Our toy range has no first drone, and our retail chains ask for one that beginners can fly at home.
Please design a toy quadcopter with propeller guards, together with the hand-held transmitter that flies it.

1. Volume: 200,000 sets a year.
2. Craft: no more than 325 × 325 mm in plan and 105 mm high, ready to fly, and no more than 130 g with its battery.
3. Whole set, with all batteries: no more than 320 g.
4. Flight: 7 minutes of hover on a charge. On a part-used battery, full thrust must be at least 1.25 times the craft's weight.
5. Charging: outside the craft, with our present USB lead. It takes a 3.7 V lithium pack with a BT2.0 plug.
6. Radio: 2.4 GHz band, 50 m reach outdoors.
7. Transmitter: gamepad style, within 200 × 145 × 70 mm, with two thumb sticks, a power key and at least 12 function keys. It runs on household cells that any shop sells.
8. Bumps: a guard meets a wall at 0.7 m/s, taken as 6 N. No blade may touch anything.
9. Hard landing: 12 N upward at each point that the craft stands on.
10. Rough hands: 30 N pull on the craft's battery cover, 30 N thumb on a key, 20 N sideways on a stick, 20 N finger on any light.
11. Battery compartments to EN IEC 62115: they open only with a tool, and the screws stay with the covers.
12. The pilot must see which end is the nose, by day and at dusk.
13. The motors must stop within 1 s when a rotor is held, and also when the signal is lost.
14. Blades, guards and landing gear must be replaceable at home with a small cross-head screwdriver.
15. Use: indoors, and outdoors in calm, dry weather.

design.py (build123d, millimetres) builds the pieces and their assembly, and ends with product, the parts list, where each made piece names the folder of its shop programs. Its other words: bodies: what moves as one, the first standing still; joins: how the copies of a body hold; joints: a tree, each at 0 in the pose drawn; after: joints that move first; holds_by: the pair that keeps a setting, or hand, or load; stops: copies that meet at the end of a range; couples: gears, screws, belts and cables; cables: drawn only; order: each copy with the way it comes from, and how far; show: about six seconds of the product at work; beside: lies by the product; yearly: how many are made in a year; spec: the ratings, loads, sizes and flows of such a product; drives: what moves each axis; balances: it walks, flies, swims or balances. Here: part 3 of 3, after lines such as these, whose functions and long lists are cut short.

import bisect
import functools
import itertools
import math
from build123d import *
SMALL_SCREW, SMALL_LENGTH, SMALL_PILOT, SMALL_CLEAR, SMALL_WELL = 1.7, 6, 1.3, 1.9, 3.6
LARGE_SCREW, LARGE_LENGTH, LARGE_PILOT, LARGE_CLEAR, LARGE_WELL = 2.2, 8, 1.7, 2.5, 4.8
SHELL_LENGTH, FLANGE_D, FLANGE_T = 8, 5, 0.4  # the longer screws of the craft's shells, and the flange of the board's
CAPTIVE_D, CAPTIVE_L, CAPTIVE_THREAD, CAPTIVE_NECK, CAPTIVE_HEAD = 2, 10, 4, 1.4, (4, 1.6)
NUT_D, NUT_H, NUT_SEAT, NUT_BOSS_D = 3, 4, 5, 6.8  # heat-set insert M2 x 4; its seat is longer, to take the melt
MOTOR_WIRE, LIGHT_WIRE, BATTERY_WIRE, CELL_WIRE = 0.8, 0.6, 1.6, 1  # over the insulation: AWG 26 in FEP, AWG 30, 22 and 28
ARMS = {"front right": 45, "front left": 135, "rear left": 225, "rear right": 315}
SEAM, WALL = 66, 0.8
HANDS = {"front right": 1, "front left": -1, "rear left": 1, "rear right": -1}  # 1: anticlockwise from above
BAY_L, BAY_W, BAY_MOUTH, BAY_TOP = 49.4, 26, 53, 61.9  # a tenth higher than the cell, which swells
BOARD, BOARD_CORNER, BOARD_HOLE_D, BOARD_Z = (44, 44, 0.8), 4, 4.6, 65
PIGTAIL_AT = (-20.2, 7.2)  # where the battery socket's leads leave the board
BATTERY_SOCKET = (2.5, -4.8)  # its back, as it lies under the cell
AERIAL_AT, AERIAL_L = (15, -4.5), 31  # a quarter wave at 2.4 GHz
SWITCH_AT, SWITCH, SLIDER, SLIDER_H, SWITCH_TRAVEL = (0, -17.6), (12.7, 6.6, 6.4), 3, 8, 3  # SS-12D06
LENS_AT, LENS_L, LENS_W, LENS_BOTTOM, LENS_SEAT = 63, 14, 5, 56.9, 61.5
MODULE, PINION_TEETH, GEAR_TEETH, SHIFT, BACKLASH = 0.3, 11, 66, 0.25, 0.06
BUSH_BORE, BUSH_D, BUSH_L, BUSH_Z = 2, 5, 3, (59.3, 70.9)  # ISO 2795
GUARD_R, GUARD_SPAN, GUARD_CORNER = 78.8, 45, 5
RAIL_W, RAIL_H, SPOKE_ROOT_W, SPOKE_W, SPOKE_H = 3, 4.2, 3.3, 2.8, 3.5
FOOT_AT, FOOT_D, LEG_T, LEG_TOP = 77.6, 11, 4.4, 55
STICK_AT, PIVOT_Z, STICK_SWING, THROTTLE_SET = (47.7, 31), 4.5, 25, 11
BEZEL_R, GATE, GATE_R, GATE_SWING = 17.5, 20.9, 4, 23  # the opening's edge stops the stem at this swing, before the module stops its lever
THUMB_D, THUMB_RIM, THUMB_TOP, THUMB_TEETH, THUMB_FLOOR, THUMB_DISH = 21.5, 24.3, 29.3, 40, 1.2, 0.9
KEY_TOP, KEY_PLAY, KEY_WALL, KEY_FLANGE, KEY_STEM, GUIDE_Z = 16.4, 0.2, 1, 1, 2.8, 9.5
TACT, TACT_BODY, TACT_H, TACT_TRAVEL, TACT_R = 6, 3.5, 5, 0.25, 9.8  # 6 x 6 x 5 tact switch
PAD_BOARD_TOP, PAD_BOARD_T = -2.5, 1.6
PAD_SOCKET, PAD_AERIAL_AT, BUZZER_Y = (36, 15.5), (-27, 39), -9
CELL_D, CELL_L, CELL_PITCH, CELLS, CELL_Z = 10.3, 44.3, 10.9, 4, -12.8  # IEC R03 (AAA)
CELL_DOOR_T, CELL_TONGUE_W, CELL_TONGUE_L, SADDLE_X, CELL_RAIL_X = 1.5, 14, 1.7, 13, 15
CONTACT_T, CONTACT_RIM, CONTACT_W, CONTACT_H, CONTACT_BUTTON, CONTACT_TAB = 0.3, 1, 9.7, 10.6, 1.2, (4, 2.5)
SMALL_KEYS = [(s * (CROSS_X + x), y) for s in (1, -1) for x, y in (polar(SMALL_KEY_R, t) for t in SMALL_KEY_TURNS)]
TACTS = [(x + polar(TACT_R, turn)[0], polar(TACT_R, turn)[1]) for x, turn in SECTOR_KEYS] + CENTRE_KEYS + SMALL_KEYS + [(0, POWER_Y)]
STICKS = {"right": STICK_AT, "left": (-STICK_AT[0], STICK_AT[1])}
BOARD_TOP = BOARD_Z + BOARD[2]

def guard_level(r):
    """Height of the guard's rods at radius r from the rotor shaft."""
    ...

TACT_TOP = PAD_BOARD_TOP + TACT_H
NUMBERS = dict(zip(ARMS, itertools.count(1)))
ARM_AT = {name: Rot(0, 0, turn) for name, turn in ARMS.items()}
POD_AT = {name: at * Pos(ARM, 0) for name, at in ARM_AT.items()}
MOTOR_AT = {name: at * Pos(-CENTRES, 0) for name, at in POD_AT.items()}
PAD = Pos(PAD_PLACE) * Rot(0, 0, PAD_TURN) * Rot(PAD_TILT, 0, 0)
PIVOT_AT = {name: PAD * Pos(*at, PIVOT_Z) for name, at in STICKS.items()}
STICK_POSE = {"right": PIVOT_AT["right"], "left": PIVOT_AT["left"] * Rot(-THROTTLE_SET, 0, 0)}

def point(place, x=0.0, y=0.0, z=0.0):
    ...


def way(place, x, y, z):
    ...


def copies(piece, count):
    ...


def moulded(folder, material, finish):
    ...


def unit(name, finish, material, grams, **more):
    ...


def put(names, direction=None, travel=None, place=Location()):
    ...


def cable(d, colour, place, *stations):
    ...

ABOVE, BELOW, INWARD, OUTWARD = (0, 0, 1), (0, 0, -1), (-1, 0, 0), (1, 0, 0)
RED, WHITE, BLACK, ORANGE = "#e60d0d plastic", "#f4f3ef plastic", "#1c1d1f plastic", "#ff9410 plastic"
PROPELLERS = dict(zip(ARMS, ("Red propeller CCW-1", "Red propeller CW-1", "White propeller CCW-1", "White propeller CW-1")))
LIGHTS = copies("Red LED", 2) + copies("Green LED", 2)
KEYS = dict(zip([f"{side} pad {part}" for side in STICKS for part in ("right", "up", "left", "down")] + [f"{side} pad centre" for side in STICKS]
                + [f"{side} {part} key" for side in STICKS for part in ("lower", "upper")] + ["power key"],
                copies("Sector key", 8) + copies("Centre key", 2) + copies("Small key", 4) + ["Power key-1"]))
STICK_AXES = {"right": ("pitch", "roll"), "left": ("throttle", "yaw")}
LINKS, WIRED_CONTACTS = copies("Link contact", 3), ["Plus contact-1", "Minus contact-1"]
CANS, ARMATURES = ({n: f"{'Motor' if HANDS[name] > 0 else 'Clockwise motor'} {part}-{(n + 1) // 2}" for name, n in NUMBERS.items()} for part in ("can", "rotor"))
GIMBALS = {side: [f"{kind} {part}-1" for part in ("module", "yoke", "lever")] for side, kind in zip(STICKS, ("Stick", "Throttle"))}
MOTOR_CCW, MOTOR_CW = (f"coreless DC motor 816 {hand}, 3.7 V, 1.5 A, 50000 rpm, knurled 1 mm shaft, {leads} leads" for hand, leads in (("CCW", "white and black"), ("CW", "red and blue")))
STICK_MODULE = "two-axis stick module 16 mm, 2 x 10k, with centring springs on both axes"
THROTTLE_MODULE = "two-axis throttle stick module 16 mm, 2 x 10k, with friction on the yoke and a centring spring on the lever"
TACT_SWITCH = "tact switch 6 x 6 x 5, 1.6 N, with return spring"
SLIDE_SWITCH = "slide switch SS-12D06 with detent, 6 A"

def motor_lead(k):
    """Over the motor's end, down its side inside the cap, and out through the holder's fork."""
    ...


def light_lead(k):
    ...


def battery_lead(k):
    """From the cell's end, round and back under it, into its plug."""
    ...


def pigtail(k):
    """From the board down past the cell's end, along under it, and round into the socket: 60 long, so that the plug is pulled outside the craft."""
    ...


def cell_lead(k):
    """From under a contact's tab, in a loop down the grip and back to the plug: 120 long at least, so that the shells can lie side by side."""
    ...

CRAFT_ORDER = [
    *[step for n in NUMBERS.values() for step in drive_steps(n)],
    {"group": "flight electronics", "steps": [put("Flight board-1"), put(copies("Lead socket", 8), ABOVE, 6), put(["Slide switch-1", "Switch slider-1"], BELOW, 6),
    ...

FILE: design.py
PAD_ORDER = [
    {"group": "transmitter electronics", "steps": [
        put("Transmitter board-1"), *[put([f"Tact switch-{k + 1}", f"Tact plunger-{k + 1}"], ABOVE, 8, PAD) for k in range(len(TACTS))],
        *[put(parts, ABOVE, 10, PAD) for parts in GIMBALS.values()],
        put("Indicator LED-1", ABOVE, 10, PAD), put("Cell socket-1", BELOW, 8, PAD),
        *[put(f"Stick dome-{n}", ABOVE, 16, at) for n, at in enumerate(STICK_POSE.values(), 1)]]},
    {"group": "cell holder", "steps": [put("Rear shell-1"), put(LINKS, BELOW, 25, PAD), put(WIRED_CONTACTS, BELOW, 25, PAD), put("Door nut-2", BELOW, 20, PAD)]},
    {"group": "transmitter", "steps": [
        put("Front shell-1"), put(KEYS.values(), BELOW, 22, PAD), put("@transmitter electronics", BELOW, 40, PAD),
        put(copies("Transmitter board screw", 6), BELOW, 12, PAD), put("Cell plug-1", BELOW, 10, PAD),  # the wired rear shell lies beside it meanwhile
        put("@cell holder", BELOW, 25, PAD), put(copies("Case screw", 6), BELOW, 40, PAD),
        *[put(f"{piece}-{n}", ABOVE, 10, at) for piece in ("Stick cap", "Cap screw") for n, at in enumerate(STICK_POSE.values(), 1)],
        put(copies("Cell", CELLS), BELOW, 25, PAD),
        {"put": ["Cell door-1"], "path": [[v * (CELL_TONGUE_L + 0.5) for v in way(PAD, 0, 1, 0)], [v * 15 for v in way(PAD, *BELOW)]]},
        put("Cell door screw-1", BELOW, 12, PAD)]},
    put("@transmitter", (0, -1, 0), 60)]


def spin(turns):
    return {f"{name} rotor": 360 * turns * hand for name, hand in HANDS.items()}


product = {
    "name": "Toy quadcopter with propeller guards and transmitter",
    "yearly": 200000,
    "pieces": {
        "Lower shell": moulded("lower_shell", "PP", WHITE),
        "Upper shell": moulded("upper_shell", "PP", RED),
        "Battery door": moulded("battery_door", "PP", WHITE),
        "Guard": moulded("guard", "PP", RED),
        "Leg": moulded("leg", "PP", RED),
        "Lens": moulded("lens", "SAN", "clear"),
        "Motor holder": moulded("motor_holder", "acetal (POM)", WHITE),  # it doesn't swell in damp air, so its seats keep their grip
        "Pinion": moulded("pinion", "acetal (POM)", WHITE),
        "Main gear": moulded("main_gear", "PA6", WHITE),
        "Propeller sleeve": moulded("sleeve", "acetal (POM)", WHITE),
        "Red propeller CCW": moulded("propeller_ccw", "PP", RED),
        "Red propeller CW": moulded("propeller_cw", "PP", RED),
        "White propeller CCW": moulded("propeller_ccw", "PP", WHITE),
        "White propeller CW": moulded("propeller_cw", "PP", WHITE),
        "Damper": moulded("damper", "silicone", "black rubber"),
        "Rotor shaft": {"folder": "rotor_shaft", "material": "stainless steel 304", "finish": "stainless steel"},
        "Flight board": {"folder": "flight_board", "material": "FR4", "finish": "green plastic"},
        "Front shell": moulded("front_shell", "ABS", BLACK),
        "Rear shell": moulded("rear_shell", "ABS", BLACK),
        "Cell door": moulded("cell_door", "ABS", BLACK),
        "Sector key": moulded("sector_key", "ABS", ORANGE),
        "Centre key": moulded("centre_key", "ABS", ORANGE),
        "Small key": moulded("small_key", "ABS", ORANGE),
        "Power key": moulded("power_key", "SAN", "#d01820 plastic"),  # it is clear red
        "Stick dome": moulded("stick_dome", "ABS", ORANGE),
        "Stick cap": moulded("stick_cap", "ABS", ORANGE),
        "Transmitter board": {"folder": "transmitter_board", "material": "FR4", "finish": "green plastic"},
        **{name: {"bought": f"TAPPING {SMALL_SCREW}x{SMALL_LENGTH}"} for name in ("Guard screw", "Leg screw", "Propeller screw", "Cap screw")},
        "Shell screw": {"bought": f"TAPPING {SMALL_SCREW}x{SHELL_LENGTH}"},
        **{name: {"bought": f"TAPPING {LARGE_SCREW}x{LARGE_LENGTH}"} for name in ("Case screw", "Transmitter board screw")},
        "Board screw": unit(f"flanged pan-head tapping screw PWA {SMALL_SCREW} x {SMALL_LENGTH}", "zinc steel", "steel", 0.2,
                            threads=[{"male": True, "d": SMALL_SCREW, "pitch": -0.64, "from": [0, 0, 0], "to": [0, 0, -SMALL_LENGTH]}]),
        **{name: unit(f"captive pan-head screw M{CAPTIVE_D} x {CAPTIVE_L}, waisted shank", "zinc steel", "steel", 0.3,
                      threads=[{"male": True, "d": CAPTIVE_D, "pitch": 0.4, "from": [0, 0, CAPTIVE_THREAD - CAPTIVE_L], "to": [0, 0, -CAPTIVE_L]}])
           for name in ("Door screw", "Cell door screw")},
        "Door nut": {"bought": f"INSERT M{CAPTIVE_D}x{NUT_H}"},
        "Bush": unit(f"oil-impregnated sintered bronze bush ISO 2795, {BUSH_BORE} x {BUSH_D} x {BUSH_L}", "bronze", "sintered bronze", 0.33),
        "Motor can": unit(MOTOR_CCW, "nickel", "steel", 3.1),
        "Motor rotor": unit(MOTOR_CCW, "copper", "steel", 0.6),
        "Clockwise motor can": unit(MOTOR_CW, "nickel", "steel", 3.1),
        "Clockwise motor rotor": unit(MOTOR_CW, "copper", "steel", 0.6),
        # The thermistor is on the cell's own protection board, so two leads leave it; a USB lead charges it outside the craft
        "Battery": unit("lithium polymer cell 802540, 3.7 V 500 mAh 25C, with protection circuit and thermistor", "aluminium", "aluminium", 15),
        "Red LED": {"bought": "LED 3", "finish": "red plastic"},
        "Green LED": {"bought": "LED 3", "finish": "green plastic"},
        "Lead socket": unit("PicoBlade header, 2 ways, 1.25 mm, 2.5 A", WHITE, "PA6", 0.06),
        "Lead plug": unit("PicoBlade plug, 2 ways, 1.25 mm, 2.5 A, keyed", WHITE, "PA6", 0.05),
        "Battery socket": unit("battery connector BT2.0, 9 A, socket on a 60 mm pigtail of AWG 22", WHITE, "PA6", 0.25),
        "Battery plug": unit("battery connector BT2.0, 9 A, keyed plug on the cell's AWG 22 leads", WHITE, "PA6", 0.25),
        "Cell socket": unit("JST PH header, 2 ways, 2 A", WHITE, "PA6", 0.15),
        "Cell plug": unit("JST PH plug, 2 ways, 2 A, keyed", WHITE, "PA6", 0.12),
        "Slide switch": unit(SLIDE_SWITCH, "zinc steel", "steel", 0.9),
        "Switch slider": unit(SLIDE_SWITCH, BLACK, "PA6", 0.2),
        "Tact switch": unit(TACT_SWITCH, BLACK, "PA6", 0.2),
        "Tact plunger": unit(TACT_SWITCH, BLACK, "PA6", 0.05),
        "Indicator LED": unit("LED 3 mm red, 2 V 5 mA, on a 13 mm spacer", "#5a1420 plastic", "PA6", 0.3),
        "Stick module": unit(STICK_MODULE, "zinc steel", "steel", 4.5),
        "Stick yoke": unit(STICK_MODULE, WHITE, "acetal (POM)", 0.3),
        "Stick lever": unit(STICK_MODULE, BLACK, "acetal (POM)", 0.4),
        "Throttle module": unit(THROTTLE_MODULE, "zinc steel", "steel", 4.5),
        "Throttle yoke": unit(THROTTLE_MODULE, WHITE, "acetal (POM)", 0.3),
        "Throttle lever": unit(THROTTLE_MODULE, BLACK, "acetal (POM)", 0.4),
        # The contacts' springs are 7 long when free and 2.7 behind a cell; their coils are drawn as a cone
        "Link contact": unit(f"AAA battery contact, double, spring and {CONTACT_BUTTON} mm button", "nickel", "spring steel", 0.7, flexible=True),
        # The end contacts come with straight, soft tabs, which are bent over behind the bay's roof; then the cells' leads are soldered on
        "Plus contact": unit(f"AAA battery contact, {CONTACT_BUTTON} mm button with solder tab", "nickel", "spring steel", 0.3, flexible=True, set=True),
        "Minus contact": unit("AAA battery contact, spring with solder tab", "nickel", "spring steel", 0.4, flexible=True, set=True),
        "Cell": {"bought": "CELL AAA", "grams": 11.5},
    },
    "bodies": {
        "frame": ["Lower shell-1", "Upper shell-1"],  # the transmitter's case counts to it too, though only the radio links them
        **{f"{name} rotor": [f"Rotor shaft-{n}", f"Main gear-{n}", f"Propeller sleeve-{n}", PROPELLERS[name], f"Propeller screw-{n}"] for name, n in NUMBERS.items()},
        **{f"{name} motor": [ARMATURES[n], f"Pinion-{n}"] for name, n in NUMBERS.items()},
        "slider": ["Switch slider-1"],
        **{f"{side} yoke": [GIMBALS[side][1]] for side in STICKS},
        **{f"{side} stick": [GIMBALS[side][2], f"Stick dome-{n}", f"Stick cap-{n}", f"Cap screw-{n}"] for n, side in enumerate(STICKS, 1)},
        # A key only rests on its plunger, and the shell keeps it in
        **{name: [key, f"Tact plunger-{n}"] for n, (name, key) in enumerate(KEYS.items(), 1)},
    },
    "joins": [
        *[[a, b, "press"] for n in NUMBERS.values() for holder, shaft in [(f"Motor holder-{n}", f"Rotor shaft-{n}")] for a, b in (
            (f"Pinion-{n}", ARMATURES[n]), (CANS[n], holder), (f"Main gear-{n}", shaft), (f"Propeller sleeve-{n}", shaft),
            (f"Bush-{n}", holder), (f"Bush-{n + 4}", holder), (holder, "Lower shell-1"))],
        ["Door nut-1", "Lower shell-1", "press"], ["Door nut-2", "Rear shell-1", "press"],
        *[[copy, "Lower shell-1", "press"] for copy in copies("Lens", 4)],
        *[[light, lens, "glue"] for light, lens in zip(LIGHTS, copies("Lens", 4))],
        *[[copy, "Flight board-1", "solder"] for copy in copies("Lead socket", 8) + ["Slide switch-1"]],
        # The plugs are held by their contacts and friction catches, and pull out by hand
        *[[f"{kind} plug-{k + 1}", f"{kind} socket-{k + 1}", "press"] for kind, count in (("Lead", 8), ("Battery", 1), ("Cell", 1)) for k in range(count)],
        *[[copy, "Transmitter board-1", "solder"] for copy in copies("Tact switch", len(TACTS)) + ["Stick module-1", "Throttle module-1", "Indicator LED-1", "Cell socket-1"]],
        *[[f"Stick dome-{n}", GIMBALS[side][2], "press"] for n, side in enumerate(STICKS, 1)],
        *[[copy, "Rear shell-1", "press"] for copy in LINKS + WIRED_CONTACTS],
    ],
    "joints": [
        *[{"name": f"{name} {part}", "type": "hinge", "on": "frame", "moves": f"{name} {part}", "at": point(at[name], z=SEAM), "axis": [0, 0, 1]}
          for part, at in (("rotor", POD_AT), ("motor", MOTOR_AT)) for name in ARMS],
        # The slider's detent, the sticks' springs and throttle friction, and the keys' domes lie inside the bought units that holds_by names
        {"name": "power switch", "type": "slide", "on": "frame", "moves": "slider", "at": [*SWITCH_AT, BOARD_Z - SWITCH[2] / 2], "axis": [-1, 0, 0],
         "range": [0, SWITCH_TRAVEL], "holds_by": ["Slide switch-1", "Switch slider-1"]},
        *[joint for side, (fore, across) in STICK_AXES.items() for posed in [THROTTLE_SET * (side == "left")] for joint in (
            {"name": fore, "type": "hinge", "on": "frame", "moves": f"{side} yoke", "at": point(PIVOT_AT[side]), "axis": way(PAD, -1, 0, 0),
             "range": [-GATE_SWING - posed, GATE_SWING - posed], "holds_by": GIMBALS[side][:2]},
            {"name": across, "type": "hinge", "on": f"{side} yoke", "moves": f"{side} stick", "at": point(PIVOT_AT[side]), "axis": way(STICK_POSE[side], 0, 1, 0),
             "range": [-GATE_SWING, GATE_SWING], "after": {fore: -posed}, "holds_by": GIMBALS[side][1:]})],
        *[{"name": name, "type": "slide", "on": "frame", "moves": name, "at": point(PAD, *at, TACT_TOP), "axis": way(PAD, *BELOW), "range": [0, TACT_TRAVEL],
           "holds_by": [f"Tact switch-{n}", f"Tact plunger-{n}"]} for n, (name, at) in enumerate(zip(KEYS, TACTS), 1)],
    ],
    "stops": [
        *[{"joint": "power switch", "at": at, "between": ["Switch slider-1", "Slide switch-1"]} for at in (0, SWITCH_TRAVEL)],
        *[{"joint": name, "at": at, "between": [f"Tact plunger-{n}", f"Tact switch-{n}"]} for n, name in enumerate(KEYS, 1) for at in (0, TACT_TRAVEL)],
        *[{"joint": joint, "at": s * GATE_SWING - THROTTLE_SET * (joint == "throttle"), "between": [f"Stick dome-{n}", "Front shell-1"]}
          for n, joints in enumerate(STICK_AXES.values(), 1) for joint in joints for s in (1, -1)],
    ],
    "couples": [{"follows": f"{name} motor", "drive": f"{name} rotor", "ratio": -GEAR_TEETH / PINION_TEETH, "between": [f"Pinion-{n}", f"Main gear-{n}"]}
                for name, n in NUMBERS.items()],
    # Each motor gives 0.94 mN m at 1.5 A and 3.2 mN m at stall, which lasts a millisecond, until the controller limits it; the 6 : 1 stage passes nine tenths of it.
    # A rotor takes 3.3 mN m at 4,550 rpm to lift its quarter of the craft. Full throttle gives 5,450 rpm and 1.4 times the weight at 3.8 V,
    # and 5,750 rpm and 1.6 times the weight on a full cell.
    "drives": [{"joint": f"{name} rotor", "by": [CANS[n], ARMATURES[n]], "rated": 0.005, "peak": 0.017, "speed": 34500, "brake": False}
               for name, n in NUMBERS.items()],
    "balances": True,
    "beside": ["Rear shell-1"],  # the whole transmitter lies on this shell, and none of its weight is on the craft

    # Craft: VBAT, 3.7 V from the pouch cell, 3.4 A in a hover and 6 A at full throttle, by AWG 22 leads and the pigtail to J9, and through the MOSFET Q6.
    #   The slide switch SW1 carries only the gate current of Q6 and Q7. It is off as drawn, and on toward -x, where it joins its pins 1 and 2.
    #   Motors, 1.5 A each: a logic-level low-side MOSFET (Q1 to Q4) with a flyback diode and a 25 milliohm shunt; two leads to J1 to J4. No brakes and no encoders.
    #   U1 reads each shunt and holds its motor to 2.2 A by pulse width, also in starting: under the plug's 2.5 A, and 8.8 A in all under the battery plug's 9 A.
    #   A blocked motor would draw 4.7 A; when one stays at the limit for half a second, U1 stops all four until the throttle is closed.
    #   Lights, 10 mA each: a resistor each and Q5; two leads to J5 to J8.
    #   3.0 V, 40 mA through Q7 and the regulator U4: controller U1, inertial sensor U2 and radio U3 on the board; the aerial on J10.
    #   SW1 cuts all drives through Q6, and the cell's protection a short circuit; the controller's firmware stops them at zero throttle, at the small key next to the left stick, on lost signal and at low voltage.
    # Transmitter: 6 V, 50 mA from four AAA cells, by the cell leads to J1, through the fuse F1 and the diode D5, switched on by the power key through Q1.
    #   3.3 V from the regulator U3: controller U1, radio U2, sticks, keys, light and buzzer on the board; the aerial on J2.
    # Each aerial is a quarter-wave wire, and its far end is free.
    "cables": [
        *[cable(MOTOR_WIRE, colour, ARM_AT[name], *motor_lead(k)) for name, hand in HANDS.items() for k, colour in zip((1, -1), ("white", "black") if hand > 0 else ("red", "blue"))],
        *[cable(LIGHT_WIRE, colour, at, *light_lead(k)) for at in ARM_AT.values() for k, colour in ((1, "yellow"), (-1, "black"))],
        *[cable(BATTERY_WIRE, colour, Location(), *lead(k)) for lead in (battery_lead, pigtail) for k, colour in ((-1, "red"), (1, "black"))],
        cable(0.6, "grey", Pos(*AERIAL_AT, BOARD_TOP), ((0, 0, 0), ABOVE), ((0, 0, 4), ABOVE), ((-4, 0, 8), INWARD), ((6 - AERIAL_L, 0, 8), INWARD)),
        *[cable(CELL_WIRE, colour, PAD, *cell_lead(k)) for k, colour in ((1, "red"), (-1, "black"))],
        cable(0.6, "grey", PAD * Pos(*PAD_AERIAL_AT, PAD_BOARD_TOP), ((0, 0, 0), ABOVE), ((4, 3, 5), (1, 0, 0)), ((AERIAL_L - 4, 3, 5), (1, 0, 0))),
    ],
    "order": CRAFT_ORDER + PAD_ORDER,  # each plug, and the battery's socket, comes on its leads, and has a step of its own
    "show": [
        {"move": {"power switch": SWITCH_TRAVEL, "power key": TACT_TRAVEL, "throttle": -GATE_SWING - THROTTLE_SET}, "seconds": 0.7},
        {"light": True, "seconds": 0.3},
        {"move": {"power key": 0, "throttle": 0, **spin(2)}, "seconds": 1.2, "steady": True},
        {"move": {"throttle": 8, "pitch": 20, "roll": 0, **spin(6)}, "seconds": 1.2, "steady": True},
        {"move": {"throttle": -THROTTLE_SET, "pitch": 0, "roll": 22, "yaw": -22, **spin(10)}, "seconds": 1.2, "steady": True},
        {"move": {"throttle": 0, "roll": 0, "yaw": 0, **spin(13)}, "seconds": 1.4, "steady": True},
    ],
    "spec": {"grams": 280, "volts": 3.7, "watts": 12, "run_hours": 0.12, "loads": [
        {"on": "Leg-1", "newtons": 12, "way": list(ABOVE), "at": point(ARM_AT["front right"], FOOT_AT)},
        {"on": "Guard-1", "newtons": 6, "way": way(POD_AT["front right"], *INWARD), "at": point(POD_AT["front right"], GUARD_R + RAIL_W / 2, 0, guard_level(GUARD_R))},
        {"on": "Battery door-1", "newtons": 30, "way": list(BELOW), "at": [0, (PIGTAIL_AT[1] + BATTERY_SOCKET[1]) / 2, BAY_MOUTH]},
        {"on": "Small key-1", "newtons": 30, "way": way(PAD, *BELOW), "at": point(PAD, *SMALL_KEYS[0], KEY_TOP)},
        {"on": "Stick cap-1", "newtons": 20, "way": way(PAD, 1, 0, 0), "at": point(STICK_POSE["right"], -THUMB_D / 2, 0, THUMB_RIM + 1)},
        {"on": "Lens-1", "newtons": 20, "way": list(ABOVE), "at": point(ARM_AT["front right"], LENS_AT, 0, LENS_BOTTOM)}]},
}
